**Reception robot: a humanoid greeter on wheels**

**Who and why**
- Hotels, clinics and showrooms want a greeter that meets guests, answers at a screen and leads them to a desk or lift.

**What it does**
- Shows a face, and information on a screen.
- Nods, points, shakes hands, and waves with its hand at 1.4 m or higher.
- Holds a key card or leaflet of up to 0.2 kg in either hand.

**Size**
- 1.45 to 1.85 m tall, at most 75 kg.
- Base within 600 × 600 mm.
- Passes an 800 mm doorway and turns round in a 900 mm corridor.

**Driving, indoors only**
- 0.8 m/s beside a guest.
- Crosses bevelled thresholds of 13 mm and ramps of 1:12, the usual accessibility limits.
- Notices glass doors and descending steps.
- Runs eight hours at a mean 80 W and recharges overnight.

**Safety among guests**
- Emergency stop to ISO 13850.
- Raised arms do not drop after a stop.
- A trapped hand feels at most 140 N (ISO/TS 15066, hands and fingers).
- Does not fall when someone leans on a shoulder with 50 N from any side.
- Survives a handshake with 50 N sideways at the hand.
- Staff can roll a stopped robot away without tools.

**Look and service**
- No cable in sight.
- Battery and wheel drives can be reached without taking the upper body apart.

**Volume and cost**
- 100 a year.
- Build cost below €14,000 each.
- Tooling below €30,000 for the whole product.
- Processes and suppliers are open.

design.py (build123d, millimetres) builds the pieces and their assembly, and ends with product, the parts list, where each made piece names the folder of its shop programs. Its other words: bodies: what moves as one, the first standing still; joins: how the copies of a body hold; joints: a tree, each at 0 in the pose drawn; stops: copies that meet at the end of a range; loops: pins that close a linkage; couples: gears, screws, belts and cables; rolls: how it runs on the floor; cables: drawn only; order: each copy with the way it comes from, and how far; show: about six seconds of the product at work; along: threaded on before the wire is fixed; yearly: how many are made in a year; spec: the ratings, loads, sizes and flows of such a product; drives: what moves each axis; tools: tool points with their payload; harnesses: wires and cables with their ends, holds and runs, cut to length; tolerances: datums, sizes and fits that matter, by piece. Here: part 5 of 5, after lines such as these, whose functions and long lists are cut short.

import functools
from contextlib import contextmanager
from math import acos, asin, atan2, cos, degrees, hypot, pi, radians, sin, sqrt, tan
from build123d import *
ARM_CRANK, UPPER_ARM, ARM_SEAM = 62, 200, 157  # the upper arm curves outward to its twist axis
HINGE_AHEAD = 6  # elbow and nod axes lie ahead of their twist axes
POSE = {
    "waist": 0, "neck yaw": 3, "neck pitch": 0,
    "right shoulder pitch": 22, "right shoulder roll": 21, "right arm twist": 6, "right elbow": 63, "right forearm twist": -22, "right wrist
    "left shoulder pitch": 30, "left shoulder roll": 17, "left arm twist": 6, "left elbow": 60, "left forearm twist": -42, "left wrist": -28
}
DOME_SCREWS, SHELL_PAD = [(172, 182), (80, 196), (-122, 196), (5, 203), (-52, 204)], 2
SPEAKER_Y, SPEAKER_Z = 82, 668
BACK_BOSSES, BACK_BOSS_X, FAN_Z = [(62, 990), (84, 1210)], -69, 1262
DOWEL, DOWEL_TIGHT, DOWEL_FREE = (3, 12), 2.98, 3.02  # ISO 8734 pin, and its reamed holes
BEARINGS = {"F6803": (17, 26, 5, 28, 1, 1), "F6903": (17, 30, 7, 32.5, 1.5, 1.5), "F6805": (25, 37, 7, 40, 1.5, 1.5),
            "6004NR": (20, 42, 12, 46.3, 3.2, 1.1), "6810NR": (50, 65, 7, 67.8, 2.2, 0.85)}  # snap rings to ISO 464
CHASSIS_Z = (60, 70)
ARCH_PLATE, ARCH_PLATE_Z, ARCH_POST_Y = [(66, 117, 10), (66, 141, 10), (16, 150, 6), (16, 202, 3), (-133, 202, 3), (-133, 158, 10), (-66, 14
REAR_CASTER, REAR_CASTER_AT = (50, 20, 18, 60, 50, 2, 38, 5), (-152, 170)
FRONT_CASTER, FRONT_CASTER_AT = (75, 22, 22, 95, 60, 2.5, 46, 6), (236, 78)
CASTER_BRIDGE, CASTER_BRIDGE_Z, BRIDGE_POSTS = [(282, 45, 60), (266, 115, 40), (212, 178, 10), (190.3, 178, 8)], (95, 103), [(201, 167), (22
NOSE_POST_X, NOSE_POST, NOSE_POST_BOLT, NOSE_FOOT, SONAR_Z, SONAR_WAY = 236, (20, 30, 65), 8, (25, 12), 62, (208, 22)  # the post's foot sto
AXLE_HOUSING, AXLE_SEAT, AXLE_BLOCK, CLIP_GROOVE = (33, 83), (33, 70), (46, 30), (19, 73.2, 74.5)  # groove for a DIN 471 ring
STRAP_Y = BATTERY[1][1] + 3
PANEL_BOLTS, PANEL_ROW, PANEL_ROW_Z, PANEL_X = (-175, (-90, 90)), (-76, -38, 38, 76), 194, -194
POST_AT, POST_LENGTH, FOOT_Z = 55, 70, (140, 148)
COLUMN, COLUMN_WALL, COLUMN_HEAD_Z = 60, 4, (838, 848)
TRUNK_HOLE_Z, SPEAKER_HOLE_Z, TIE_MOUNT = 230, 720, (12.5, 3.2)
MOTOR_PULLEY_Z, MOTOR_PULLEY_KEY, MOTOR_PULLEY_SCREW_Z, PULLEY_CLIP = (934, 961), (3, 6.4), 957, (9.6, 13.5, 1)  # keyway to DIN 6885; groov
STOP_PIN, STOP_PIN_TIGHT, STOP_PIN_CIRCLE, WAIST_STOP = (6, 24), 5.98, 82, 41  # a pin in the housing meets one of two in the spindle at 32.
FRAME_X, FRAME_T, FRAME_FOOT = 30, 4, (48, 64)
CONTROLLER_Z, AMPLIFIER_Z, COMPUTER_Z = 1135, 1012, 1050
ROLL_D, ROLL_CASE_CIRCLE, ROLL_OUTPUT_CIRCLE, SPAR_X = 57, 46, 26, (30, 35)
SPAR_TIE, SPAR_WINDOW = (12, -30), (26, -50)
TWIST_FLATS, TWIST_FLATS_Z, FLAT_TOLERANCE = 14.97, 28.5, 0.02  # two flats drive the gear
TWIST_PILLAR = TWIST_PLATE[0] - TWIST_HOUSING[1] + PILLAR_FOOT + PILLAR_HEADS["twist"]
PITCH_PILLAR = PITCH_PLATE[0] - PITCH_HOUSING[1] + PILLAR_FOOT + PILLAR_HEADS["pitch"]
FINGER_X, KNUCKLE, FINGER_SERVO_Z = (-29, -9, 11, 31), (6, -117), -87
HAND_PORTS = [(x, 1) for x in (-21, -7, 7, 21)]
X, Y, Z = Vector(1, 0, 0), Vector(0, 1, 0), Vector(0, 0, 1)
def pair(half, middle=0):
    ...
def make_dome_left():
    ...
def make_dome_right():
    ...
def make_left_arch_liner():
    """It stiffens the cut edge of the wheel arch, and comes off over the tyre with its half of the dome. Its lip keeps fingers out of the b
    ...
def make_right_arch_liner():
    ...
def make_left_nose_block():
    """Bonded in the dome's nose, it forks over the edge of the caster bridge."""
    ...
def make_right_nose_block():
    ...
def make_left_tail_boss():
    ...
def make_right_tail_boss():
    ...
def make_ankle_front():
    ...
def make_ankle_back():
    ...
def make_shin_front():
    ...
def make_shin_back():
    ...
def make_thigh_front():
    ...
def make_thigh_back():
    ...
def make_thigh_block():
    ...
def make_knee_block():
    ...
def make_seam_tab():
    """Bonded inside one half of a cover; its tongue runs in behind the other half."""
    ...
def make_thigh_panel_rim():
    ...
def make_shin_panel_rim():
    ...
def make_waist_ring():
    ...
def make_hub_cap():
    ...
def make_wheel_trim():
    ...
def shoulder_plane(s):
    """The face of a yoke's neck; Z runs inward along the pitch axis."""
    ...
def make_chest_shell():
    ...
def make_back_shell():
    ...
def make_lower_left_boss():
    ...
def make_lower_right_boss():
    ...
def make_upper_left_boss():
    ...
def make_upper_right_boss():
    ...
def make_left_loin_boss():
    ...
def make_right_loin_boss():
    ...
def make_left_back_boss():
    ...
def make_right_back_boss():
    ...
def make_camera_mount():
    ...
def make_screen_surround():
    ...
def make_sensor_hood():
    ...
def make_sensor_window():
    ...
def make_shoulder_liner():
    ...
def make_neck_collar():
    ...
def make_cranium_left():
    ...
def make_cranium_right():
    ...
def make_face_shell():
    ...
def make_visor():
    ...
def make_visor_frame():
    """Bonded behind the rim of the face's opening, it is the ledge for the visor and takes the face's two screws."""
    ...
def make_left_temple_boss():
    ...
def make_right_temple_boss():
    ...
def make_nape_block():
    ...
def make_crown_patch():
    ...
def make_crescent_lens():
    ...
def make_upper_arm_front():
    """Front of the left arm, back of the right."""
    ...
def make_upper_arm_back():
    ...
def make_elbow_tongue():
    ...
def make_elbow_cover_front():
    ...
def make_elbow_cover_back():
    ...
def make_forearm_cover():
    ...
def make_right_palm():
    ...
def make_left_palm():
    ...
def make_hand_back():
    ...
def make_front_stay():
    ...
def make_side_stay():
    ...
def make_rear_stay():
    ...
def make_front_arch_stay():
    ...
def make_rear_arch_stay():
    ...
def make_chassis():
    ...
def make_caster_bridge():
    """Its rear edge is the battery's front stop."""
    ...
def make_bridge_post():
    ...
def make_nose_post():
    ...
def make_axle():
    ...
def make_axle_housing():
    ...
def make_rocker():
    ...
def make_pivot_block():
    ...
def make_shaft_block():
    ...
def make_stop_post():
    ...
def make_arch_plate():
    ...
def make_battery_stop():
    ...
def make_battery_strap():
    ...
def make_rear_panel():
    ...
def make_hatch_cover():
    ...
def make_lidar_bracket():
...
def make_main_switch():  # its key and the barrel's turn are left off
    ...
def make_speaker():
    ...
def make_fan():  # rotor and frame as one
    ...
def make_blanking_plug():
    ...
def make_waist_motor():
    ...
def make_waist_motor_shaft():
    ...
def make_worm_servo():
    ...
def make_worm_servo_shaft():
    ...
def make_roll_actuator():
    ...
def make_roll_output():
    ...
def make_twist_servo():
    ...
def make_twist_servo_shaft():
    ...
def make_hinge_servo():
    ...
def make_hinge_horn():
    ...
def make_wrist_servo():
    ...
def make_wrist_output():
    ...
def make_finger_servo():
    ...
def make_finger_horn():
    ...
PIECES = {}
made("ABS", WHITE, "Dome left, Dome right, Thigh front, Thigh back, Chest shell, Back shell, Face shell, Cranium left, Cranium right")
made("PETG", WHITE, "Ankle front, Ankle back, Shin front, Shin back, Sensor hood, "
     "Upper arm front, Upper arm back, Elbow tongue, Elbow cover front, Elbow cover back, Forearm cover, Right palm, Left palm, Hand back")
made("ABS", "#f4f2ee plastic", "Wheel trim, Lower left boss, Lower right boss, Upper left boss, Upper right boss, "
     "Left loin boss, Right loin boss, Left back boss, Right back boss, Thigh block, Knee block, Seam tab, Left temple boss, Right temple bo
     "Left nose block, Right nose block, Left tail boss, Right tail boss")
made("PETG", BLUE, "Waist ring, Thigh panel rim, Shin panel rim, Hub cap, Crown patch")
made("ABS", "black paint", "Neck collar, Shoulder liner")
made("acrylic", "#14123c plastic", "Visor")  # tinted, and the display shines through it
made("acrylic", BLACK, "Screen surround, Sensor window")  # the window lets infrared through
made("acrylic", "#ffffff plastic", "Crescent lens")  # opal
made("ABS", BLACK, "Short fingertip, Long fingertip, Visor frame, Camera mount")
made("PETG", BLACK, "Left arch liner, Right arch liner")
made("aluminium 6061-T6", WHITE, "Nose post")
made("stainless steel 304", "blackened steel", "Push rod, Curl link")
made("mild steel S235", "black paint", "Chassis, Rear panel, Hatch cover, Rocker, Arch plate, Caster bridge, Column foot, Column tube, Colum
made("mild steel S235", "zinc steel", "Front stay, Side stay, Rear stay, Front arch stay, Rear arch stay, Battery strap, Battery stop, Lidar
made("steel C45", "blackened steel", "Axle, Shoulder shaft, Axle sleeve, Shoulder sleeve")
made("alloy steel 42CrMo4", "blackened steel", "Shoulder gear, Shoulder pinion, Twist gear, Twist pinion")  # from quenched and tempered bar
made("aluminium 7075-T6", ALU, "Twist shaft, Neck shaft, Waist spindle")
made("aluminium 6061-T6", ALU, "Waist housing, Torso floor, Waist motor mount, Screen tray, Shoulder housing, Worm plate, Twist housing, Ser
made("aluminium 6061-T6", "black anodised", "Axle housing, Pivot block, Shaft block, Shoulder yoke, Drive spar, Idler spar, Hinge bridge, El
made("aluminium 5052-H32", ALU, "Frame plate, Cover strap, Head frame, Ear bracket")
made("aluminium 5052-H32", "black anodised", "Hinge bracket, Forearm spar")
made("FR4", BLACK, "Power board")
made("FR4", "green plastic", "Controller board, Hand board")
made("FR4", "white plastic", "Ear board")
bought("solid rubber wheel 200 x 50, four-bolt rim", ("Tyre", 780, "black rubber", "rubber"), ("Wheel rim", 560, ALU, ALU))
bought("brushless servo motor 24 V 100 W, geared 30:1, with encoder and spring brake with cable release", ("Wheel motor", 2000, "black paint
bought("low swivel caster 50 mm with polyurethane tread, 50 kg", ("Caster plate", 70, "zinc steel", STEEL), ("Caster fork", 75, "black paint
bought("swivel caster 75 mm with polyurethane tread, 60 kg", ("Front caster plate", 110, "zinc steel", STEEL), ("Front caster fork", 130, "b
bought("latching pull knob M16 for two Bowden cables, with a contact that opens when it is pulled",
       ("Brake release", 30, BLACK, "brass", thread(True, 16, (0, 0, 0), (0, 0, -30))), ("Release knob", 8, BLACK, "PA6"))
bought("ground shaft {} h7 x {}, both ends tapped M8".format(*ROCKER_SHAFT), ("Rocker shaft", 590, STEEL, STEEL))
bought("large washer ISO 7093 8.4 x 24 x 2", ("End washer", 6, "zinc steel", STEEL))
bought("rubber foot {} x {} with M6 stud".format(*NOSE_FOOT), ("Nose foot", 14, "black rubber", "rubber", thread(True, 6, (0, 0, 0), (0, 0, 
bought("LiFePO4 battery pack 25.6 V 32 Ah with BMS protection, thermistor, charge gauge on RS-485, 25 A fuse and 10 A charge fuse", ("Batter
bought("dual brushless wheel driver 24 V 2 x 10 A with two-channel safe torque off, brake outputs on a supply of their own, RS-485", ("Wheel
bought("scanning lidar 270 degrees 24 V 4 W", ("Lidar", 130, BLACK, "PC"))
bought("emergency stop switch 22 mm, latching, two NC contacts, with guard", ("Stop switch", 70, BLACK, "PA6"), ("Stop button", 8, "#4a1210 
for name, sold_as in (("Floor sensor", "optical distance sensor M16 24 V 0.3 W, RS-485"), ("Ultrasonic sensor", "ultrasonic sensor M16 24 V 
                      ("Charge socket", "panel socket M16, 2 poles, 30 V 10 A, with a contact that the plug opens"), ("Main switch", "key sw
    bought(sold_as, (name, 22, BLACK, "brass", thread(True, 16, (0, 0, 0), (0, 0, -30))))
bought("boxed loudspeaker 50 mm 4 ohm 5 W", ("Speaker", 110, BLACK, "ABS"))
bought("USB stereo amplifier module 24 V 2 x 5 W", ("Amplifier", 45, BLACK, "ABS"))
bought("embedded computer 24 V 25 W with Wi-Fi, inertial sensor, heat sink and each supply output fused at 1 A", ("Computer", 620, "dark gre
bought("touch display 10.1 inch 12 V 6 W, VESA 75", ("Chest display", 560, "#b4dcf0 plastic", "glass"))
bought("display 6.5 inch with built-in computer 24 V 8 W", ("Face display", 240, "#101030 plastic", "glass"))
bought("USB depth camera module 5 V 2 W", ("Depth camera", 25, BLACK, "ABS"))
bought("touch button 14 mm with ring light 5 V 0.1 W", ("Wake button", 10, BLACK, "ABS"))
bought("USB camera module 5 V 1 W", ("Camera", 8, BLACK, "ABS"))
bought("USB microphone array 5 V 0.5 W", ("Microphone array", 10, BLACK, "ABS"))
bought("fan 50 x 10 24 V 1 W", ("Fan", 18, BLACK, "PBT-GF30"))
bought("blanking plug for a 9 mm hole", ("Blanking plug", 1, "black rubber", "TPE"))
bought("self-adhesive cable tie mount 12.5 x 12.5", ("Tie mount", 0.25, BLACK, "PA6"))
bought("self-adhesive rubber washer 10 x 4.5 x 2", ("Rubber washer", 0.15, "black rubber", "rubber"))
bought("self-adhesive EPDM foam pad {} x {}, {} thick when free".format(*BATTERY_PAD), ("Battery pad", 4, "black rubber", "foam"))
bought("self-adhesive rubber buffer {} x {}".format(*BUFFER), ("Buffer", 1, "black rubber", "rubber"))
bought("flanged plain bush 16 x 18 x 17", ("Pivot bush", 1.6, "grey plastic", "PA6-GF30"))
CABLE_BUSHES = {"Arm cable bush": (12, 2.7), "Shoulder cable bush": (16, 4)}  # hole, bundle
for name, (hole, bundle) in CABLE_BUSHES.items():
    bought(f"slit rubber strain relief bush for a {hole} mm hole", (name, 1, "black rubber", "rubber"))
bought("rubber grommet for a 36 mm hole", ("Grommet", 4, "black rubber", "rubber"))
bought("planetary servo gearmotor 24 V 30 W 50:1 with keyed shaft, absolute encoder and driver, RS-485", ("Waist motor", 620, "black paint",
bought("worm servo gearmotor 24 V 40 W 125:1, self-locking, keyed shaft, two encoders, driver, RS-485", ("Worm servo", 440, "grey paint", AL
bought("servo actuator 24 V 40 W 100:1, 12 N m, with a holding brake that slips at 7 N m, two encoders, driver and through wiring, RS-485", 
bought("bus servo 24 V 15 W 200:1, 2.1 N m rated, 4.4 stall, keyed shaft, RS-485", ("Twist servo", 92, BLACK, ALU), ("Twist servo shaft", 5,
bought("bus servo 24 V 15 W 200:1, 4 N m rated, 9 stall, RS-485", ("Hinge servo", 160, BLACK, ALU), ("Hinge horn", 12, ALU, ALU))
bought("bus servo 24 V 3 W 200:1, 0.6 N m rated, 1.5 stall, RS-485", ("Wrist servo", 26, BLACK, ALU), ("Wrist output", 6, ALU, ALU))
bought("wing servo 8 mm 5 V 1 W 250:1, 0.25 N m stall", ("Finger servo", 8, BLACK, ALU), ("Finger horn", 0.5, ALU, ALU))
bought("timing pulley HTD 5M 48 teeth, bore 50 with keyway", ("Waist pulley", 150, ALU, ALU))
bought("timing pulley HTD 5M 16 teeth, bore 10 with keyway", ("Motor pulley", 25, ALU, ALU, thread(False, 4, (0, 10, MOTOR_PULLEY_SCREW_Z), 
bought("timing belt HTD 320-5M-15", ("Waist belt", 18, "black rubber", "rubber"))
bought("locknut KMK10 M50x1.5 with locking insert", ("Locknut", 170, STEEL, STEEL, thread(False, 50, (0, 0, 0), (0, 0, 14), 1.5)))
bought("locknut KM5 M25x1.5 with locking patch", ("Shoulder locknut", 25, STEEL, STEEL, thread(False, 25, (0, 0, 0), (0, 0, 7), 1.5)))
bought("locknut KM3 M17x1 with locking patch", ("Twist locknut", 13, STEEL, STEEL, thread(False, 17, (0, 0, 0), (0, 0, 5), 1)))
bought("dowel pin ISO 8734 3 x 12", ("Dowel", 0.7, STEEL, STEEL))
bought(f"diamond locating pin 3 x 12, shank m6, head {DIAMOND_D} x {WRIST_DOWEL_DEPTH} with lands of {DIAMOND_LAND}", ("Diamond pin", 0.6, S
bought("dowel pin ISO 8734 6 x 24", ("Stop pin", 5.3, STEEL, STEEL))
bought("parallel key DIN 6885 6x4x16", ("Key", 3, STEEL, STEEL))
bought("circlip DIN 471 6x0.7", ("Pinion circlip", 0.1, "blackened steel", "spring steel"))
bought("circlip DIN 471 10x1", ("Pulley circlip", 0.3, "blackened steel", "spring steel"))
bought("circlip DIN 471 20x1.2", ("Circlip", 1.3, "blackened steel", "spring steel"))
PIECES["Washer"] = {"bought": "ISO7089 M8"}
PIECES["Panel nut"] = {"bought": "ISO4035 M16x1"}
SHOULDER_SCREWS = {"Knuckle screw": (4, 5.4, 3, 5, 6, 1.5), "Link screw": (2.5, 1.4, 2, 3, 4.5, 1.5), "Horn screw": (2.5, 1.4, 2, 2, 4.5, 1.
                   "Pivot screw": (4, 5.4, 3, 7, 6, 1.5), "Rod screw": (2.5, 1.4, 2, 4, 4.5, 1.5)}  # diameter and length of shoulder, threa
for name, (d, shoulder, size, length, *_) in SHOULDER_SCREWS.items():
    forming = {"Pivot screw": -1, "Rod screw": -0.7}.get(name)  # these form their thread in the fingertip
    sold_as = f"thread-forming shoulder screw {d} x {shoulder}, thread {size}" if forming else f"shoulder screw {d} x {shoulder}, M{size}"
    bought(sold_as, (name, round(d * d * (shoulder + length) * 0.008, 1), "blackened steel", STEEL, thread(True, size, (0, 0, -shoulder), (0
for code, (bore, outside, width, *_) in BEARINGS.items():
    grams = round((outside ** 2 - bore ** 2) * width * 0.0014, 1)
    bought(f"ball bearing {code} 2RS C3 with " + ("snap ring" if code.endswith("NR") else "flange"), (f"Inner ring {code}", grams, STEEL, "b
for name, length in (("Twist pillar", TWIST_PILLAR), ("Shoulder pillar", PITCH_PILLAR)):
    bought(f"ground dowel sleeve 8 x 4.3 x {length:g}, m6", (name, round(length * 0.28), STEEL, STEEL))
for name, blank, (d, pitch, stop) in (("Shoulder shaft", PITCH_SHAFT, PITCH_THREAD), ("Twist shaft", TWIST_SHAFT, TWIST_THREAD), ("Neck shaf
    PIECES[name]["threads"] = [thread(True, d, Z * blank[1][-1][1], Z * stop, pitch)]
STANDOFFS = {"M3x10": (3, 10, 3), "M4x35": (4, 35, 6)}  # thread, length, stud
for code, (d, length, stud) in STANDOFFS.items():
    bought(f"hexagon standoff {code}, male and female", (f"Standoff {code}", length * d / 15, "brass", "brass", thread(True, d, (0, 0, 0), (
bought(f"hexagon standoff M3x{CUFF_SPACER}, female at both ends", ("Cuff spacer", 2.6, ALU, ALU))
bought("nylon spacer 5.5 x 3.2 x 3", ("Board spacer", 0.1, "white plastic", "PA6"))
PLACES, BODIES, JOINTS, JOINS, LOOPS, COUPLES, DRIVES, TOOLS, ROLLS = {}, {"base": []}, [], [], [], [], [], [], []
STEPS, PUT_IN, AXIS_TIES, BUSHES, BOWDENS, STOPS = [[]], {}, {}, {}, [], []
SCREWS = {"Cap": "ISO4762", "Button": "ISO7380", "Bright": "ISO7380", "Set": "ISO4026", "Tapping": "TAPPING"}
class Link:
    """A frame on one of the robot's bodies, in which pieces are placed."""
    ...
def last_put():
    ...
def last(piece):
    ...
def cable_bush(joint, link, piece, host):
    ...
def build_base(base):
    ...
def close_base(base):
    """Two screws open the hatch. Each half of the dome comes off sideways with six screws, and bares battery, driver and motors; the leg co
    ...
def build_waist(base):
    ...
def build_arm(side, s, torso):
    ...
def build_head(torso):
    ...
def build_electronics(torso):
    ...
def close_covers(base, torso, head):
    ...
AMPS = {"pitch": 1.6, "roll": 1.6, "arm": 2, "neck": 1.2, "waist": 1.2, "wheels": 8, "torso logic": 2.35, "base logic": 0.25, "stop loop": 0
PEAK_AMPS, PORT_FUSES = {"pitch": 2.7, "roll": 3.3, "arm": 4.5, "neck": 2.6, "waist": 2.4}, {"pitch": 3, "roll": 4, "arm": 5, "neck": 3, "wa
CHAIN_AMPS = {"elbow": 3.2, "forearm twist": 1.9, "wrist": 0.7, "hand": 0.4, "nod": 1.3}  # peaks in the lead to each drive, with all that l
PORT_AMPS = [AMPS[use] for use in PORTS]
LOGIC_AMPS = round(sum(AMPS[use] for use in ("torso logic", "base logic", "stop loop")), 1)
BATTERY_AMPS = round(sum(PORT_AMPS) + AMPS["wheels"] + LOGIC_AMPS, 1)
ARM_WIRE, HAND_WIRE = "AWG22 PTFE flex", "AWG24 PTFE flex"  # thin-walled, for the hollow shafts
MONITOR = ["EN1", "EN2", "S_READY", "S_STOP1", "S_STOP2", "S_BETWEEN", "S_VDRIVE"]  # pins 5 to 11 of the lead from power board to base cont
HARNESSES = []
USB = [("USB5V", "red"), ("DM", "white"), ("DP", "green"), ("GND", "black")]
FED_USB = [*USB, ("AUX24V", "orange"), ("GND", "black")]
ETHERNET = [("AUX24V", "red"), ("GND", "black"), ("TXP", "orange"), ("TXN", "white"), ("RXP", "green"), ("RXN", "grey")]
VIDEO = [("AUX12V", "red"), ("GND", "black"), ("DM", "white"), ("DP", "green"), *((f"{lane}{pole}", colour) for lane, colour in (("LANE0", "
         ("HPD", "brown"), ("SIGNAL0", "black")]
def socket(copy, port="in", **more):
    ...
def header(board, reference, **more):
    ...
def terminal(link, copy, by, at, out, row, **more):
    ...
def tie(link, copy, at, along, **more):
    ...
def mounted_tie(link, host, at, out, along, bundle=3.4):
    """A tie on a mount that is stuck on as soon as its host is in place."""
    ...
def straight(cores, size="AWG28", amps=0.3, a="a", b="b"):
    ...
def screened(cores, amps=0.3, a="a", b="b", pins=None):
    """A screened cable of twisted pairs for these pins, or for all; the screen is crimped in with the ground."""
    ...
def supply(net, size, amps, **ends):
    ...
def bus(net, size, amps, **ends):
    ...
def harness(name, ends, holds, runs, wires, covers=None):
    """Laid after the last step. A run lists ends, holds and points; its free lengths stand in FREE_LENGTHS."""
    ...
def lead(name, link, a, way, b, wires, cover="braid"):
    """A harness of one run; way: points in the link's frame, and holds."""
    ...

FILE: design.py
def wire_base(base):
    power, control, foot = "Power board-1", "Controller board-1", lambda y, bundle: mounted_tie(base, "Column foot-1", (0, y, FOOT_Z[1]), Z, X, bundle)
    on_chassis = lambda x, y, along: mounted_tie(base, "Chassis-1", (x, y, CHASSIS_Z[1]), Z, along)
    harness("Base power", {"cells": socket("Battery-1", "out"), "charge": socket("Battery-1", "charge"), "driver": socket("Wheel driver-1", "power"), "in": header(power, "J1"), "out": header(power, "J2"),
                           "inlet": socket("Charge socket-1")},
            {"t": foot(-42, 10), "y": {"at": [-85, -42, 170], "along": [1, 0, 0]}},
            [["cells", "t"], ["charge", (40, -34, 166), "t"], ["driver", (42, -38, 198), "t"], ["t", "y"], ["y", (-130, -62, 160), "in"], ["y", (-132, -38, 152), "out"],
             ["y", (-112, -10, 200), (-120, 25, 204), "inlet"]],
            [*supply("VBAT", "AWG12", BATTERY_AMPS, a="cells", b="in"), *supply("VCHARGE", "AWG16", 8, a="inlet", b="charge"), *supply("VWHEEL", "AWG16", AMPS["wheels"], a="out", b="driver")])
    lead("Key switch", base, header(power, "J8"), [(-156, -37, 150), (-142, -38, 184)], terminal(base, "Main switch-1", "screw", (PANEL_X + 30, PANEL_ROW[1], PANEL_ROW_Z), X, Y, pitch=5),
         straight([("VKEY", "orange"), ("VLOGIC", "red"), ("HELD", "yellow")], "AWG20", LOGIC_AMPS))
    harness("Interlocks", {"board": header(power, "J7"), "release": socket("Brake release-1", "contact"), "charger": socket("Charge socket-1", "contact")},
            {"t": mounted_tie(base, "Rear panel-1", (PANEL_X + 3, -30, 215), X, Y)},
            [["board", (-166, -62, 160), (-172, -56, 204), "t"], ["t", (-160, -12, 215), (-144, -4, 207), "release"], ["t", (-165, 16, 215), (-144, 30, 208), "charger"]],
            [[net, f"board.{pin}", end, f"AWG26 silicone {colour}", AMPS["stop loop"]] for pin, (net, end, colour) in enumerate(
                (("LOOP", "release.1", "red"), ("BRAKED", "release.2", "orange"), ("BRAKED", "charger.1", "orange"), ("READY", "charger.2", "yellow")), 1)], {0: "braid", 1: "twisted", 2: "twisted"})
    lead("Wheel stop", base, header(power, "J9"), [(-78, -60, 156), (-50, -66, 168), foot(-62, 4), (50, -90, 195), (95, -92, 218)], socket("Wheel driver-1", "stop"),
         straight([("GND", "black"), ("VBRAKE", "red"), ("STOP1", "yellow"), ("STOP2", "orange")], "AWG24", AMPS["stop loop"]))
    motor = [*((f"PHASE{p}", c) for p, c in zip("UVW", ("yellow", "green", "blue"))), ("BRAKE", "orange"), ("BRAKE0", "brown"), ("ENC5V", "red"), ("GND", "black"), *((f"ENC{p}", "white") for p in "ABC")]
    for k, (side, s) in enumerate((("right", -1), ("left", 1)), 1):
        lead(f"{side} wheel", base, socket("Wheel driver-1", side), [(48, s * 68, 200), (56, s * 100, 130)], socket(f"Wheel motor-{k}"), straight(motor, "AWG20", 4)[:3] + straight(motor, "AWG26")[3:], "braid")
        lead(f"{side} ultrasonic", base, header(control, f"J{2 * k}"), [(-128, 52, 165), (-104, 20, 215), (-112, -30, 218), (-134, -68, 202)] if s < 0 else [(-134, 80, 160), (-138, 77, 188)],
             socket(f"Ultrasonic sensor-{k + 1}"), bus(f"V{2 * k}", "AWG26", 0.05))
    lead("Stop", base, header(power, "J6"), [(-145, -116, 160), (-176, -96, 214), mounted_tie(base, "Rear panel-1", (PANEL_X + 3, -62, 220), X, Y, 4.6), (-168, -36, 231)], socket("Stop switch-1"),
         straight([("READY", "red"), ("STOP1", "yellow"), ("READY", "red"), ("STOP2", "orange")], "AWG22", AMPS["stop loop"]), "sleeve")
    lead("Base monitor", base, header(power, "J4"), [(-86, -34, 108), (-82, 0, 90), on_chassis(-75, 55, Y), (-82, 100, 108), (-112, 124, 126)], header(control, "J14"),
         straight([("GND", "black"), ("VBASE>VLOGIC", "red"), ("VBASE>VPORT", "red"), ("GND", "black"), *((net, "grey") for net in MONITOR)], amps=0.2))
    lead("Wheel bus", base, header(control, "J8"), [(-84, 42, 145), foot(42, 3.4), (48, 34, 194)], socket("Wheel driver-1", "bus"), bus("V8", "AWG26", 0.1))
    lead("Battery bus", base, socket("Wheel driver-1", "bus on"), [(54, 6, 189)], socket("Battery-1", "bus"), bus("V8", "AWG26", 0.05))
    on_bridge = lambda x, y: mounted_tie(base, "Caster bridge-1", (x, y, CASTER_BRIDGE_Z[1]), Z, Y)
    ways = {5: [(-100, 92, 150), foot(62, 3.4), (30, 95, 166), (62, 152, 168), mounted_tie(base, "Battery strap-1", (112, STRAP_Y + 1.5, 150), Y, X), (190, 158, 132), (222, 126, 116), on_bridge(236, 78), (250, 22, 134)],
            3: [(-120, 30, 118), (-100, 4, 84), on_chassis(-28, 0, X), on_chassis(20, 0, X), (40, -10, 76), (46, -34, 76), (68, -42, 76), on_chassis(66.5, -100, Y), (69.5, -135, 80), (72, -160, 98), (104, -184, 120)],
            6: [(-110, 135, 160), mounted_tie(base, "Arch plate-2", (-22, 160, ARCH_PLATE_Z[1]), Z, X), (50, 168, 152), (108, 186, 130)],
            1: [(-150, 24, 110), on_chassis(-159.5, 0, Y), (-176, -30, 84), (-178, -85, 100), (-180, -110, 118)],
            7: [(-160, 122, 124)]}
    for k, (port, way) in enumerate(ways.items(), 1):
        lead(f"Floor sensor {k}", base, header(control, f"J{port}"), way, socket(f"Floor sensor-{k}"), bus(f"V{port}", "AWG26", 0.05))
    lead("Front ultrasonic", base, socket("Floor sensor-1", "out"), [(245, 2, 142), (214, 18, 128), (*SONAR_WAY, 99), (200, 12, 72)], socket("Ultrasonic sensor-1"), bus("V5", "AWG26", 0.05))
    holds = {"low": mounted_tie(base, "Column tube-1", (-COLUMN / 2, 0, TRUNK_HOLE_Z - 40), -X, Z, 9), "side": mounted_tie(base, "Column tube-1", (0, COLUMN / 2, 225), Y, X)}
    return holds, last_put()


def wire_trunk(torso, holds, drawn_in):
    """It is drawn through the column before the dome goes on; its upper ends wait for the torso."""
    high = mounted_tie(torso, "Frame plate-2", (-FRAME_X, 0, 1081), X, Z, 9)
    late = {"after": last_put()}
    harness("Trunk", {"drives": header("Power board-1", "J3"), "logic": header("Power board-1", "J5"), "usb": header("Controller board-1", "J13"), "lidar": socket("Lidar-1"),
                      "drives_up": header("Controller board-2", "J9", **late), "logic_up": header("Controller board-2", "J10", **late),
                      "usb_up": socket("Computer-1", "base", **late), "lidar_up": socket("Computer-1", "lidar", **late)}, {**holds, "high": {**high, **late}},
            [["low", (-26, 0, TRUNK_HOLE_Z), (-5, 0, 290), (-5, 0, 800), (-5, 0, 980), "high"], ["drives", (-100, -24, 148), (-58, -4, 160), "low"], ["logic", (-82, -30, 150), (-56, -8, 162), "low"],
             ["usb", (-88, 70, 152), (-56, 8, 162), "low"], ["lidar", (50, 30, 244), "side", (-42, 30, 200), (-46, 14, 168), "low"], ["high", (0, 14, 1112), "drives_up"], ["high", (0, 4, 1114), "logic_up"],
             ["high", (-33, -4, 1120), "usb_up"], ["high", (-10, 4, 1140), (-31, 6, 1168), (-52, 8, 1142), "lidar_up"]],
            [*supply("VPORT", "AWG14", round(sum(PORT_AMPS), 1), a="drives", b="drives_up"), *supply("VTORSO>VLOGIC", "AWG22", AMPS["torso logic"], a="logic", b="logic_up"),
             *screened(USB, a="usb", b="usb_up", pins=(2, 3, 4)), *screened(ETHERNET, a="lidar", b="lidar_up")], {0: "braid", **dict.fromkeys((1, 2, 5, 6), "twisted")})
    HARNESSES[-1]["after"] = drawn_in

def wire_torso(base, torso):
    control, computer = "Controller board-2", lambda port: socket("Computer-1", port)
    lead("Waist", torso, header(control, "J8"), [(20, 42, 1114), (4, 64, 1108)], socket("Waist motor-1"), bus("V8", "AWG24", PEAK_AMPS["waist"]))
    lead("Computer supply", torso, header(control, "J11"), [(0, -16, 1122), (-34, -23, 1122)], computer("power"), supply("VLOGIC", "AWG22", 2.25))
    lead("Torso USB", torso, header(control, "J13"), [(0, -38, 1118), (-34, -39, 1120)], computer("torso"), screened(USB, pins=(2, 3, 4)), None)
    lead("Fan", torso, header(control, "J12"), [(10, -26, 1128), (-22, -30, 1180), mounted_tie(torso, "Frame plate-2", (-FRAME_X - FRAME_T, -15, 1217), -X, Z)], terminal(torso, "Fan-1", "lead", (-39, -15, FAN_Z - 25), -Z, Y), supply("VLOGIC", "AWG24", 0.05))
    lead("Display", torso, socket("Chest display-1"), [(20, 8, 1186), (-45, 14, 1160)], computer("display"), screened(VIDEO, 0.5), None)
    lead("Audio", torso, socket("Amplifier-1"), [(10, -15, 1034)], computer("audio"), screened(FED_USB, 0.5), None)
    outside = lambda y, z: mounted_tie(torso, "Frame plate-1", (FRAME_X + FRAME_T, y, z), X, Z)
    lead("Depth camera", torso, socket("Depth camera-1", after="Depth camera-1"), [(70, 0, 959), (52, 6, 972), (42, 16, 1000), (24, 18, 1032)], computer("depth"), screened(USB, 0.4), None)
    lead("Wake button", torso, socket("Wake button-1"), [(79, 0, 1044), (66, 0, COMPUTER_Z), (20, 14, 1054)], computer("wake"), straight([("USB5V", "red"), ("TOUCH", "white"), ("RING", "green"), ("GND", "black")], amps=0.02), "twisted")
    lead("Chest camera", torso, computer("camera"), [(-45, -12, 1165), (24, -14, 1194), outside(-14, 1224), (50, -16, 1280)], None, screened(USB), None)
    camera = HARNESSES[-1]["ends"]
    harness("Speakers", {"amp": socket("Amplifier-1", "out"), "right": socket("Speaker-1"), "left": socket("Speaker-2")},
            {"high": mounted_tie(torso, "Frame plate-1", (FRAME_X, 9, 1000), -X, Z), "low": mounted_tie(base, "Speaker plate-1", (32, 0, SPEAKER_Z), X, Z)},
            [["amp", (30, 8, 1022), "high", (8, 2, 965), (8, 0, 840), (12, 0, 750), (30, 0, SPEAKER_HOLE_Z), (38, 0, 700), "low"], ["low", (42, -45, 618), "right"], ["low", (42, 45, 618), "left"]],
            [[f"{end.upper()}{pole}", f"amp.{2 * k + pin}", f"{end}.{pin}", f"AWG24 silicone {colour}", 1] for k, end in enumerate(("right", "left")) for pin, pole, colour in ((1, "N", "black"), (2, "P", "red"))],
            dict.fromkeys(range(3), "twisted"))
    lead("Neck bus", torso, header(control, "J4"), [(18, -4, 1170), mounted_tie(torso, "Frame plate-1", (FRAME_X, -10, 1228), -X, Z), (12, -20, 1258)], socket("Twist servo-1"), bus("V4", "AWG24", PEAK_AMPS["neck"]))
    for k, (side, s) in enumerate((("right", -1), ("left", 1)), 1):
        pitch, roll, arm, late = 4 - 3 * s, 4 - 2 * s, 4 - s, {"after": last_put()}
        lead(f"{side} shoulder pitch", torso, header(control, f"J{pitch}"), [(20, s * 41, 1160)], socket(f"Worm servo-{k}"), bus(f"V{pitch}", "AWG24", PEAK_AMPS["pitch"]))
        hold, axis = mounted_tie(torso, "Frame plate-1", (FRAME_X, s * 25, 1217), -X, Z, 4), shoulder_plane(s)
        harness(f"{side} shoulder roll", {"a": header(control, f"J{roll}", **late), "arm": header(control, f"J{arm}", **late), "b": socket(f"Roll actuator-{k}")},
                {"tie": {**hold, **late}, "bush": BUSHES[f"{side} shoulder pitch"]},
                [["a", (24, s * 28, 1176), "tie", *(axis.origin + axis.z_dir * z for z in (95, 70, 10)), "bush", "b"], ["arm", (24, s * 18, 1176), "tie"]],
                [*bus(f"V{roll}", ARM_WIRE, PEAK_AMPS["roll"]), ["GND", "arm.1", "b.5", f"{ARM_WIRE} black", PEAK_AMPS["arm"]], [f"V{arm}", "arm.2", "b.6", f"{ARM_WIRE} orange", PEAK_AMPS["arm"]]])
        HARNESSES[-1]["after"] = f"Roll actuator-{k}"
    return camera


def wire_head(torso, fork, head):
    display = lambda port: socket("Face display-1", port)
    lead("Head camera", head, socket("Camera-1"), [(50, -2, 1596), (42, -6, 1560), (44, -7, 1522)], display("camera"), screened(USB), None)
    lead("Microphones", head, socket("Microphone array-1"), [(-2, 2, 1606), (22, 6, 1566), (42, 7, 1522)], display("sound"), screened(USB), None)
    for k, (side, s) in enumerate((("right", -1), ("left", 1)), 1):
        lead(f"{side} ear", head, header(f"Ear board-{k}", "J1"), [mounted_tie(head, "Ear bracket-1", (10, s * 69, 1556), Y * s, X, 2), (38, s * 58, 1530)], display(side), supply("LIGHT", "AWG28", 0.02), "twisted")
    harness("Neck", {"yaw": socket("Twist servo-1", "out"), "nod": socket("Hinge servo-1", "out"), "host": socket("Computer-1", "head"), "face": display("in")},
            {"low": AXIS_TIES["neck yaw"], "high": AXIS_TIES["neck pitch"], "back": mounted_tie(torso, "Frame plate-2", (-FRAME_X, 12, 1226), X, Z)},
            [["yaw", (-5, -13, 1268), "low"], ["host", (-36, 24, 1135), "back", (-8, 4, 1262), "low"], ["low", (0, 0, 1330), (0, 0, 1418), "high"],
             ["high", fork.point((27, -18, -24)), fork.point((16, -42, -12)), "nod"], ["high", fork.point((34, 0, -16)), "face"]],
            [*bus("VBUS", HAND_WIRE, CHAIN_AMPS["nod"], a="yaw", b="nod"), *straight(ETHERNET[:2], amps=0.4, a="host", b="face"),
             *screened(ETHERNET, 0.05, "host", "face", (3, 4)), *screened(ETHERNET, 0.05, "host", "face", (5, 6))], {1: "twisted"})


def wire_arm(side, upper, knuckle, spindle, fork, forearm, hand):
    count = lambda piece, back: f"{piece}-{len(PLACES[piece]) - back}"
    high, low, hinge, card = count("Twist servo", 1), last("Twist servo"), last("Hinge servo"), last("Hand board")
    down = (-Z).rotate(Axis.X, 25)
    lead(f"{side} upper arm", upper, socket(last("Roll actuator"), "out"), [(-45, 3, -8), tie(upper, last("Idler spar"), (-SPAR_X[1] - 1.8, *SPAR_TIE), down), (-30, 22, -49), (-14, 33, -46)],
         socket(high), bus("VBUS", ARM_WIRE, PEAK_AMPS["arm"]), None)
    threaded = last_put()
    cable_bush(f"{side} arm twist", knuckle, "Arm cable bush", spindle)
    upper.path(Z * 46, Y * 60)
    lead(f"{side} arm twist", upper, socket(high, "out"), [(5, 50, -48), AXIS_TIES[f"{side} arm twist"], (0, ARM_CRANK, -110), BUSHES[f"{side} arm twist"]], socket(hinge), bus("VBUS", ARM_WIRE, CHAIN_AMPS["elbow"]), None)
    HARNESSES[-1]["after"] = threaded
    lead(f"{side} elbow", fork, socket(hinge, "out"), [(-2, -41, -8), tie(fork, last("Elbow idler cheek"), (-HINGE_AHEAD, -30.6, -26), Z), (-HINGE_AHEAD, -24, -44), (-HINGE_AHEAD, -6, -46), (-HINGE_AHEAD, 0, -62),
                                                      AXIS_TIES[f"{side} forearm twist"], (fork.frame.inverse() * forearm.frame * Pos(3, -11, -143)).position], socket(low), bus("VBUS", ARM_WIRE, CHAIN_AMPS["forearm twist"]), None)
    lead(f"{side} forearm", forearm, socket(low, "out"), [(-4, -12, -168)], socket(last("Wrist servo")), bus("VBUS", HAND_WIRE, CHAIN_AMPS["wrist"]), None)
    lead(f"{side} hand", hand, socket(last("Wrist servo"), "out"), [(-1, -11, -40), (9, -13, -38)], header(card, "J5"), bus("VBUS", HAND_WIRE, CHAIN_AMPS["hand"]), None)
    for k, (x, (port, _)) in enumerate(zip(FINGER_X, HAND_PORTS)):
        lead(f"{side} finger lead {k + 1}", hand, terminal(hand, count("Finger servo", k), "lead", (x - 3.5, KNUCKLE[0] - 4, FINGER_SERVO_Z + 14), -Y, X), [(port, -9, -58)],
             header(card, f"J{k + 1}"), straight([("GND", "brown"), ("+5V", "red"), (f"PWM{k + 1}", "orange")], amps=0.2), None)


ARM_LENGTHS = {"shoulder pitch": [70], "shoulder roll": [80, 160, 10, 80], "upper arm": [50, 65], "arm twist": [55, 75, 17], "elbow": [40, 120, 50], "forearm": [85], "hand": [41],
               "finger lead 1": [45], "finger lead 2": [45], "finger lead 3": [41], "finger lead 4": [45]}
FREE_LENGTHS = {
    "Base power": [64, 75, 100, 90, 115, 110, 135], "Key switch": [120], "Interlocks": [160, 80, 110], "Wheel stop": [160, 165], "Stop": [180, 60], "Base monitor": [125, 150],
    "Wheel bus": [150, 110], "Battery bus": [75], "right wheel": [160], "left wheel": [160], "right ultrasonic": [280], "left ultrasonic": [130], "Front ultrasonic": [155],
    "Floor sensor 1": [185, 180, 190, 105], "Floor sensor 2": [185, 50, 140, 160], "Floor sensor 3": [180, 190], "Floor sensor 4": [80, 165], "Floor sensor 5": [90],
    "Trunk": [904, 145, 145, 200, 115, 135, 80, 95, 150, 175], "Waist": [90], "Computer supply": [120], "Torso USB": [120], "Fan": [155, 21], "Display": [195], "Audio": [85],
    "Depth camera": [170], "Wake button": [135], "Chest camera": [190, 140], "Speakers": [50, 360, 125, 125], "Neck bus": [100, 65], "Neck": [55, 140, 80, 155, 90, 85],
    "Head camera": [135], "Microphones": [170], "right ear": [30, 95], "left ear": [30, 95],
    **{f"{side} {name}": lengths for side in ("right", "left") for name, lengths in ARM_LENGTHS.items()},
}

# ================================================================ the whole robot, in the order of assembly
base_link = Link("base")
build_base(base_link)
trunk_start = wire_base(base_link)
close_base(base_link)
torso_link = build_waist(base_link)
neck_fork, head_link = build_head(torso_link)
build_arm("right", -1, torso_link)
build_arm("left", 1, torso_link)
build_electronics(torso_link)
wire_trunk(torso_link, *trunk_start)
chest_camera_ends = wire_torso(base_link, torso_link)
wire_head(torso_link, neck_fork, head_link)
close_covers(base_link, torso_link, head_link)
chest_camera_ends["b"] = socket("Camera-2")

def gesture(seconds, roll, **angles):
    move = {"roll": roll}
    for key, angle in angles.items():
        name = key.replace("_", " ")
        move.update({joint: angle - POSE[name] for joint in ([f"{name[:-1]} {k}" for k in (1, 2, 3, 4)] if name.endswith("fingers") else [name])})
    return {"move": move, "seconds": seconds}


SHOW = [
    gesture(1.7, 300, neck_yaw=-30, neck_pitch=10, waist=-15, right_shoulder_pitch=85, right_shoulder_roll=85, right_elbow=75, right_forearm_twist=-60, right_fingers=0,
            left_shoulder_pitch=5, left_shoulder_roll=12, left_elbow=20, left_forearm_twist=0, left_wrist=0, left_fingers=60),
    gesture(0.8, 300, right_elbow=35, right_wrist=-25, right_arm_twist=-20, neck_pitch=-8),
    gesture(0.8, 300, right_elbow=90, right_wrist=20, right_arm_twist=15, neck_pitch=5),
    gesture(1.7, 300, waist=22, neck_yaw=40, neck_pitch=0, right_shoulder_pitch=15, right_shoulder_roll=18, right_arm_twist=-25, right_elbow=80, right_forearm_twist=0, right_wrist=0, right_fingers=60,
            left_shoulder_pitch=65, left_shoulder_roll=60, left_arm_twist=25, left_elbow=15, left_forearm_twist=-70, left_wrist=-20, left_fingers=0),
]


def copies(piece, shape):
    return [shape.moved(place) for place in PLACES[piece]]


if __name__ == "__main__":
    assembly = Compound(children=[
        *copies("Bright screw M4x10", make_screw(SCREWS["Bright"], 4, 10)),  # Bright screw M4x10
        *copies("Button screw M2.5x6", make_screw(SCREWS["Button"], 2.5, 6)),  # Button screw M2.5x6
        *copies("Button screw M2.5x8", make_screw(SCREWS["Button"], 2.5, 8)),  # Button screw M2.5x8
        *copies("Button screw M3x10", make_screw(SCREWS["Button"], 3, 10)),  # Button screw M3x10
        *copies("Button screw M3x12", make_screw(SCREWS["Button"], 3, 12)),  # Button screw M3x12
        *copies("Button screw M3x14", make_screw(SCREWS["Button"], 3, 14)),  # Button screw M3x14
        *copies("Button screw M3x16", make_screw(SCREWS["Button"], 3, 16)),  # Button screw M3x16
        *copies("Button screw M3x20", make_screw(SCREWS["Button"], 3, 20)),  # Button screw M3x20
        *copies("Button screw M3x6", make_screw(SCREWS["Button"], 3, 6)),  # Button screw M3x6
        *copies("Button screw M3x8", make_screw(SCREWS["Button"], 3, 8)),  # Button screw M3x8
        *copies("Button screw M4x10", make_screw(SCREWS["Button"], 4, 10)),  # Button screw M4x10
        *copies("Button screw M4x6", make_screw(SCREWS["Button"], 4, 6)),  # Button screw M4x6
        *copies("Button screw M4x8", make_screw(SCREWS["Button"], 4, 8)),  # Button screw M4x8
        *copies("Button screw M5x10", make_screw(SCREWS["Button"], 5, 10)),  # Button screw M5x10
        *copies("Button screw M5x12", make_screw(SCREWS["Button"], 5, 12)),  # Button screw M5x12
        *copies("Button screw M5x20", make_screw(SCREWS["Button"], 5, 20)),  # Button screw M5x20
        *copies("Button screw M6x10", make_screw(SCREWS["Button"], 6, 10)),  # Button screw M6x10
        *copies("Cap screw M2.5x16", make_screw(SCREWS["Cap"], 2.5, 16)),  # Cap screw M2.5x16
        *copies("Cap screw M2x5", make_screw(SCREWS["Cap"], 2, 5)),  # Cap screw M2x5
        *copies("Cap screw M2x6", make_screw(SCREWS["Cap"], 2, 6)),  # Cap screw M2x6
        *copies("Cap screw M3x10", make_screw(SCREWS["Cap"], 3, 10)),  # Cap screw M3x10
        *copies("Cap screw M3x12", make_screw(SCREWS["Cap"], 3, 12)),  # Cap screw M3x12
        *copies("Cap screw M3x6", make_screw(SCREWS["Cap"], 3, 6)),  # Cap screw M3x6
        *copies("Cap screw M3x8", make_screw(SCREWS["Cap"], 3, 8)),  # Cap screw M3x8
        *copies("Cap screw M4x12", make_screw(SCREWS["Cap"], 4, 12)),  # Cap screw M4x12
        *copies("Cap screw M4x25", make_screw(SCREWS["Cap"], 4, 25)),  # Cap screw M4x25
        *copies("Cap screw M4x40", make_screw(SCREWS["Cap"], 4, 40)),  # Cap screw M4x40
        *copies("Cap screw M4x45", make_screw(SCREWS["Cap"], 4, 45)),  # Cap screw M4x45
        *copies("Cap screw M4x70", make_screw(SCREWS["Cap"], 4, 70)),  # Cap screw M4x70
        *copies("Cap screw M5x16", make_screw(SCREWS["Cap"], 5, 16)),  # Cap screw M5x16
        *copies("Cap screw M6x16", make_screw(SCREWS["Cap"], 6, 16)),  # Cap screw M6x16
        *copies("Cap screw M6x20", make_screw(SCREWS["Cap"], 6, 20)),  # Cap screw M6x20
        *copies("Cap screw M6x30", make_screw(SCREWS["Cap"], 6, 30)),  # Cap screw M6x30
        *copies("Cap screw M6x40", make_screw(SCREWS["Cap"], 6, 40)),  # Cap screw M6x40
        *copies("Cap screw M8x16", make_screw(SCREWS["Cap"], 8, 16)),  # Cap screw M8x16
        *copies("Cap screw M8x90", make_screw(SCREWS["Cap"], 8, 90)),  # Cap screw M8x90
        *copies("Horn screw", make_shoulder_screw(*SHOULDER_SCREWS["Horn screw"])),  # Horn screw
        *copies("Knuckle screw", make_shoulder_screw(*SHOULDER_SCREWS["Knuckle screw"])),  # Knuckle screw
        *copies("Link screw", make_shoulder_screw(*SHOULDER_SCREWS["Link screw"])),  # Link screw
        *copies("Pivot screw", make_shoulder_screw(*SHOULDER_SCREWS["Pivot screw"])),  # Pivot screw
        *copies("Rod screw", make_shoulder_screw(*SHOULDER_SCREWS["Rod screw"])),  # Rod screw
        *copies("Set screw M4x5", make_screw(SCREWS["Set"], 4, 5)),  # Set screw M4x5
        *copies("Tapping screw 2.9x13", make_screw(SCREWS["Tapping"], 2.9, 13)),  # Tapping screw 2.9x13
        *copies("Tapping screw 2.9x9.5", make_screw(SCREWS["Tapping"], 2.9, 9.5)),  # Tapping screw 2.9x9.5
        *copies("Board spacer", make_spacer(5.5, 3.2, 3)),  # Board spacer
        *copies("Rubber washer", make_spacer(10, 4.5, SHELL_PAD)),  # Rubber washer
        *copies("Finger horn", make_finger_horn()),  # Finger horn
        *copies("Key", make_key()),  # Key
        *copies("Standoff M3x10", make_standoff(*STANDOFFS["M3x10"])),  # Standoff M3x10
        *copies("Push rod", make_push_rod()),  # Push rod
        *copies("Washer", make_spacer(16, 8.4, 1.6)),  # Washer
        *copies("Tie mount", make_tie_mount()),  # Tie mount
        *copies("Twist servo shaft", make_twist_servo_shaft()),  # Twist servo shaft
        *copies("Curl link", make_curl_link()),  # Curl link
        *copies("Circlip", make_circlip(CLIP_GROOVE[0], 24.5, 1.2)),  # Circlip
        *copies("Pinion circlip", make_circlip(5.7, 8.2, 0.7)),  # Pinion circlip
        *copies("Pulley circlip", make_circlip(*PULLEY_CLIP)),  # Pulley circlip
        *copies("Dowel", make_dowel(*DOWEL)),  # Dowel
        *copies("Diamond pin", make_diamond_pin()),  # Diamond pin
        *copies("Stop pin", make_dowel(*STOP_PIN)),  # Stop pin
        *copies("End washer", make_spacer(24, 8.4, 2)),  # End washer
        *copies("Cuff spacer", make_cuff_spacer()),  # Cuff spacer
        *copies("Pivot bush", make_pivot_bush()),  # Pivot bush
        *copies("Arm cable bush", make_cable_bush(*CABLE_BUSHES["Arm cable bush"])),  # Arm cable bush
        *copies("Shoulder cable bush", make_cable_bush(*CABLE_BUSHES["Shoulder cable bush"])),  # Shoulder cable bush
        *copies("Twist pillar", make_pillar(TWIST_PILLAR)),  # Twist pillar
        *copies("Shoulder pillar", make_pillar(PITCH_PILLAR)),  # Shoulder pillar
        *copies("Seam tab", make_seam_tab()),  # Seam tab
        *copies("Buffer", make_buffer()),  # Buffer
        *copies("Twist sleeve", make_twist_sleeve()),  # Twist sleeve
        *copies("Shoulder sleeve", make_shoulder_sleeve()),  # Shoulder sleeve
        *copies("Axle sleeve", make_axle_sleeve()),  # Axle sleeve
        *copies("Waist sleeve", make_waist_sleeve()),  # Waist sleeve
        *copies("Blanking plug", make_blanking_plug()),  # Blanking plug
        *copies("Inner ring F6803", make_inner_ring(*BEARINGS["F6803"])),  # Inner ring F6803
        *copies("Lower left boss", make_lower_left_boss()),  # Lower left boss
        *copies("Lower right boss", make_lower_right_boss()),  # Lower right boss
        *copies("Upper left boss", make_upper_left_boss()),  # Upper left boss
        *copies("Upper right boss", make_upper_right_boss()),  # Upper right boss
        *copies("Right temple boss", make_right_temple_boss()),  # Right temple boss
        *copies("Left temple boss", make_left_temple_boss()),  # Left temple boss
        *copies("Standoff M4x35", make_standoff(*STANDOFFS["M4x35"])),  # Standoff M4x35
        *copies("Waist motor shaft", make_waist_motor_shaft()),  # Waist motor shaft
        *copies("Knuckle", make_knuckle()),  # Knuckle
        *copies("Outer ring F6803", make_outer_ring(*BEARINGS["F6803"])),  # Outer ring F6803
        *copies("Inner ring F6903", make_inner_ring(*BEARINGS["F6903"])),  # Inner ring F6903
        *copies("Outer ring F6903", make_outer_ring(*BEARINGS["F6903"])),  # Outer ring F6903
        *copies("Worm servo shaft", make_worm_servo_shaft()),  # Worm servo shaft
        *copies("Inner ring F6805", make_inner_ring(*BEARINGS["F6805"])),  # Inner ring F6805
        *copies("Twist pinion", make_twist_pinion()),  # Twist pinion
        *copies("Panel nut", make_panel_nut()),  # Panel nut
        *copies("Finger servo", make_finger_servo()),  # Finger servo
        *copies("Sensor window", make_sensor_window()),  # Sensor window
        *copies("Wrist output", make_wrist_output()),  # Wrist output
        *copies("Hinge horn", make_hinge_horn()),  # Hinge horn
        *copies("Camera", make_camera()),  # Camera
        *copies("Short fingertip", make_short_fingertip()),  # Short fingertip
        *copies("Wheel motor shaft", make_wheel_motor_shaft()),  # Wheel motor shaft
        *copies("Inner ring 6004NR", make_inner_ring(*BEARINGS["6004NR"])),  # Inner ring 6004NR
        *copies("Long fingertip", make_long_fingertip()),  # Long fingertip
        *copies("Stop button", make_stop_button()),  # Stop button
        *copies("Phalanx", make_phalanx()),  # Phalanx
        *copies("Outer ring F6805", make_outer_ring(*BEARINGS["F6805"])),  # Outer ring F6805
        *copies("Ultrasonic sensor", make_ultrasonic_sensor()),  # Ultrasonic sensor
        *copies("Floor sensor", make_floor_sensor()),  # Floor sensor
        *copies("Main switch", make_main_switch()),  # Main switch
        *copies("Inner ring 6810NR", make_inner_ring(*BEARINGS["6810NR"])),  # Inner ring 6810NR
        *copies("Microphone array", make_microphone_array()),  # Microphone array
        *copies("Charge socket", make_charge_socket()),  # Charge socket
        *copies("Grommet", make_grommet()),  # Grommet
        *copies("Roll output", make_roll_output()),  # Roll output
        *copies("Neck idler cheek", make_neck_idler_cheek()),  # Neck idler cheek
        *copies("Twist gear", make_twist_gear()),  # Twist gear
        *copies("Hand board", make_hand_board()),  # Hand board
        *copies("Shoulder pinion", make_shoulder_pinion()),  # Shoulder pinion
        *copies("Depth camera", make_depth_camera()),  # Depth camera
        *copies("Neck horn cheek", make_neck_horn_cheek()),  # Neck horn cheek
        *copies("Wrist servo", make_wrist_servo()),  # Wrist servo
        *copies("Nape block", make_nape_block()),  # Nape block
        *copies("Left loin boss", make_left_loin_boss()),  # Left loin boss
        *copies("Right loin boss", make_right_loin_boss()),  # Right loin boss
        *copies("Left back boss", make_left_back_boss()),  # Left back boss
        *copies("Right back boss", make_right_back_boss()),  # Right back boss
        *copies("Thigh block", make_thigh_block()),  # Thigh block
        *copies("Knee block", make_knee_block()),  # Knee block
        *copies("Camera mount", make_camera_mount()),  # Camera mount
        *copies("Wake button", make_wake_button()),  # Wake button
        *copies("Pivot block", make_pivot_block()),  # Pivot block
        *copies("Shaft block", make_shaft_block()),  # Shaft block
        *copies("Rocker shaft", make_rocker_shaft()),  # Rocker shaft
        *copies("Stop post", make_stop_post()),  # Stop post
        *copies("Bridge post", make_bridge_post()),  # Bridge post
        *copies("Nose post", make_nose_post()),  # Nose post
        *copies("Nose foot", make_nose_foot()),  # Nose foot
        *copies("Brake release", make_brake_release()),  # Brake release
        *copies("Release knob", make_release_knob()),  # Release knob
        *copies("Left nose block", make_left_nose_block()),  # Left nose block
        *copies("Right nose block", make_right_nose_block()),  # Right nose block
        *copies("Left tail boss", make_left_tail_boss()),  # Left tail boss
        *copies("Right tail boss", make_right_tail_boss()),  # Right tail boss
        *copies("Elbow idler cheek", make_elbow_idler_cheek()),  # Elbow idler cheek
        *copies("Outer ring 6004NR", make_outer_ring(*BEARINGS["6004NR"])),  # Outer ring 6004NR
        *copies("Ear board", make_ear_board()),  # Ear board
        *copies("Caster wheel", make_caster_wheel(REAR_CASTER)),  # Caster wheel
        *copies("Front caster wheel", make_caster_wheel(FRONT_CASTER)),  # Front caster wheel
        *copies("Twist shaft", make_twist_shaft()),  # Twist shaft
        *copies("Outer ring 6810NR", make_outer_ring(*BEARINGS["6810NR"])),  # Outer ring 6810NR
        *copies("Elbow horn cheek", make_elbow_horn_cheek()),  # Elbow horn cheek
        *copies("Hinge bridge", make_hinge_bridge()),  # Hinge bridge
        *copies("Caster fork", make_caster_fork(REAR_CASTER)),  # Caster fork
        *copies("Front caster fork", make_caster_fork(FRONT_CASTER)),  # Front caster fork
        *copies("Motor pulley", make_motor_pulley()),  # Motor pulley
        *copies("Servo plate", make_servo_plate()),  # Servo plate
        *copies("Front stay", make_front_stay()),  # Front stay
        *copies("Caster plate", make_caster_plate(REAR_CASTER)),  # Caster plate
        *copies("Front caster plate", make_caster_plate(FRONT_CASTER)),  # Front caster plate
        *copies("Twist housing", make_twist_housing()),  # Twist housing
        *copies("Hinge bracket", make_hinge_bracket()),  # Hinge bracket
        *copies("Column post", make_column_post()),  # Column post
        *copies("Waist motor mount", make_waist_motor_mount()),  # Waist motor mount
        *copies("Crescent lens", make_crescent_lens()),  # Crescent lens
        *copies("Side stay", make_side_stay()),  # Side stay
        *copies("Cover strap", make_cover_strap()),  # Cover strap
        *copies("Twist servo", make_twist_servo()),  # Twist servo
        *copies("Fan", make_fan()),  # Fan
        *copies("Amplifier", make_amplifier()),  # Amplifier
        *copies("Rear stay", make_rear_stay()),  # Rear stay
        *copies("Front arch stay", make_front_arch_stay()),  # Front arch stay
        *copies("Rear arch stay", make_rear_arch_stay()),  # Rear arch stay
        *copies("Battery stop", make_battery_stop()),  # Battery stop
        *copies("Hatch cover", make_hatch_cover()),  # Hatch cover
        *copies("Arch plate", make_arch_plate()),  # Arch plate
        *copies("Rocker", make_rocker()),  # Rocker
        *copies("Caster bridge", make_caster_bridge()),  # Caster bridge
        *copies("Left arch liner", make_left_arch_liner()),  # Left arch liner
        *copies("Right arch liner", make_right_arch_liner()),  # Right arch liner
        *copies("Locknut", make_locknut(50, 70, 14, 6)),  # Locknut
        *copies("Shoulder locknut", make_locknut(25, 38, 7, 5)),  # Shoulder locknut
        *copies("Twist locknut", make_locknut(17, 28, 5, 4)),  # Twist locknut
        *copies("Shoulder gear", make_shoulder_gear()),  # Shoulder gear
        *copies("Sensor hood", make_sensor_hood()),  # Sensor hood
        *copies("Crown patch", make_crown_patch()),  # Crown patch
        *copies("Forearm spar", make_forearm_spar()),  # Forearm spar
        *copies("Thigh panel rim", make_thigh_panel_rim()),  # Thigh panel rim
        *copies("Waist belt", make_waist_belt()),  # Waist belt
        *copies("Shoulder shaft", make_shoulder_shaft()),  # Shoulder shaft
        *copies("Worm plate", make_worm_plate()),  # Worm plate
        *copies("Hinge servo", make_hinge_servo()),  # Hinge servo
        *copies("Shin panel rim", make_shin_panel_rim()),  # Shin panel rim
        *copies("Speaker plate", make_speaker_plate()),  # Speaker plate
        *copies("Stop switch", make_stop_switch()),  # Stop switch
        *copies("Speaker", make_speaker()),  # Speaker
        *copies("Shoulder liner", make_shoulder_liner()),  # Shoulder liner
        *copies("Shoulder housing", make_shoulder_housing()),  # Shoulder housing
        *copies("Idler spar", make_idler_spar()),  # Idler spar
        *copies("Palm plate", make_palm_plate()),  # Palm plate
        *copies("Neck shaft", make_neck_shaft()),  # Neck shaft
        *copies("Battery pad", make_battery_pad()),  # Battery pad
        *copies("Drive spar", make_drive_spar()),  # Drive spar
        *copies("Axle", make_axle()),  # Axle
        *copies("Lidar", make_lidar()),  # Lidar
        *copies("Roll actuator", make_roll_actuator()),  # Roll actuator
        *copies("Lidar bracket", make_lidar_bracket()),  # Lidar bracket
        *copies("Power board", make_power_board()),  # Power board
        *copies("Controller board", make_controller_board()),  # Controller board
        *copies("Waist motor", make_waist_motor()),  # Waist motor
        *copies("Waist pulley", make_waist_pulley()),  # Waist pulley
        *copies("Worm servo", make_worm_servo()),  # Worm servo
        *copies("Wheel trim", make_wheel_trim()),  # Wheel trim
        *copies("Ankle back", make_ankle_back()),  # Ankle back
        *copies("Ankle front", make_ankle_front()),  # Ankle front
        *copies("Elbow tongue", make_elbow_tongue()),  # Elbow tongue
        *copies("Shoulder yoke", make_shoulder_yoke()),  # Shoulder yoke
        *copies("Neck collar", make_neck_collar()),  # Neck collar
        *copies("Elbow cover front", make_elbow_cover_front()),  # Elbow cover front
        *copies("Hand back", make_hand_back()),  # Hand back
        *copies("Right palm", make_right_palm()),  # Right palm
        *copies("Left palm", make_left_palm()),  # Left palm
        *copies("Torso floor", make_torso_floor()),  # Torso floor
        *copies("Column head", make_column_head()),  # Column head
        *copies("Waist housing", make_waist_housing()),  # Waist housing
        *copies("Axle housing", make_axle_housing()),  # Axle housing
        *copies("Wheel motor", make_wheel_motor()),  # Wheel motor
        *copies("Elbow cover back", make_elbow_cover_back()),  # Elbow cover back
        *copies("Face display", make_face_display()),  # Face display
        *copies("Wheel driver", make_wheel_driver()),  # Wheel driver
        *copies("Computer", make_computer()),  # Computer
        *copies("Forearm cover", make_forearm_cover()),  # Forearm cover
        *copies("Hub cap", make_hub_cap()),  # Hub cap
        *copies("Column foot", make_column_foot()),  # Column foot
        *copies("Ear bracket", make_ear_bracket()),  # Ear bracket
        *copies("Waist spindle", make_waist_spindle()),  # Waist spindle
        *copies("Head frame", make_head_frame()),  # Head frame
        *copies("Face shell", make_face_shell()),  # Face shell
        *copies("Screen surround", make_screen_surround()),  # Screen surround

        *copies("Visor", make_visor()),  # Visor
        *copies("Visor frame", make_visor_frame()),  # Visor frame
        *copies("Upper arm front", make_upper_arm_front()),  # Upper arm front
        *copies("Upper arm back", make_upper_arm_back()),  # Upper arm back
        *copies("Rear panel", make_rear_panel()),  # Rear panel
        *copies("Wheel rim", make_wheel_rim()),  # Wheel rim
        *copies("Battery strap", make_battery_strap()),  # Battery strap
        *copies("Tyre", make_tyre()),  # Tyre
        *copies("Chest display", make_chest_display()),  # Chest display
        *copies("Waist ring", make_waist_ring()),  # Waist ring
        *copies("Frame plate", make_frame_plate()),  # Frame plate
        *copies("Cranium left", make_cranium_left()),  # Cranium left
        *copies("Cranium right", make_cranium_right()),  # Cranium right
        *copies("Screen tray", make_screen_tray()),  # Screen tray
        *copies("Battery", make_battery()),  # Battery
        *copies("Shin front", make_shin_front()),  # Shin front
        *copies("Shin back", make_shin_back()),  # Shin back
        *copies("Thigh back", make_thigh_back()),  # Thigh back
        *copies("Thigh front", make_thigh_front()),  # Thigh front
        *copies("Column tube", make_column_tube()),  # Column tube
        *copies("Chest shell", make_chest_shell()),  # Chest shell
        *copies("Chassis", make_chassis()),  # Chassis
        *copies("Back shell", make_back_shell()),  # Back shell
        *copies("Dome left", make_dome_left()),  # Dome left
        *copies("Dome right", make_dome_right()),  # Dome right
    ])

product = {
    "name": "Wheeled humanoid reception robot",
    "yearly": 100,
    "pieces": PIECES,
    "bodies": BODIES,
    "joins": JOINS,
    "joints": JOINTS,
    "stops": STOPS,
    "cables": BOWDENS,
    "loops": LOOPS,
    "couples": COUPLES,
    "drives": DRIVES,
    "tools": TOOLS,
    "rolls": {"along": [1, 0, 0], "wheels": ROLLS},
    "harnesses": HARNESSES,
    "tolerances": {shaft: {"features": [{"at": [x, 0, TWIST_FLATS_Z + 4], "place": FLAT_TOLERANCE} for x in pair(TWIST_FLATS / 2)]} for shaft in ("Twist shaft", "Neck shaft")},
    "order": STEPS[0],
    "show": SHOW,
    "spec": {"grams": 65000, "size": [None, None, 1660], "volts": 25.6, "watts": 80, "run_hours": 8},
}
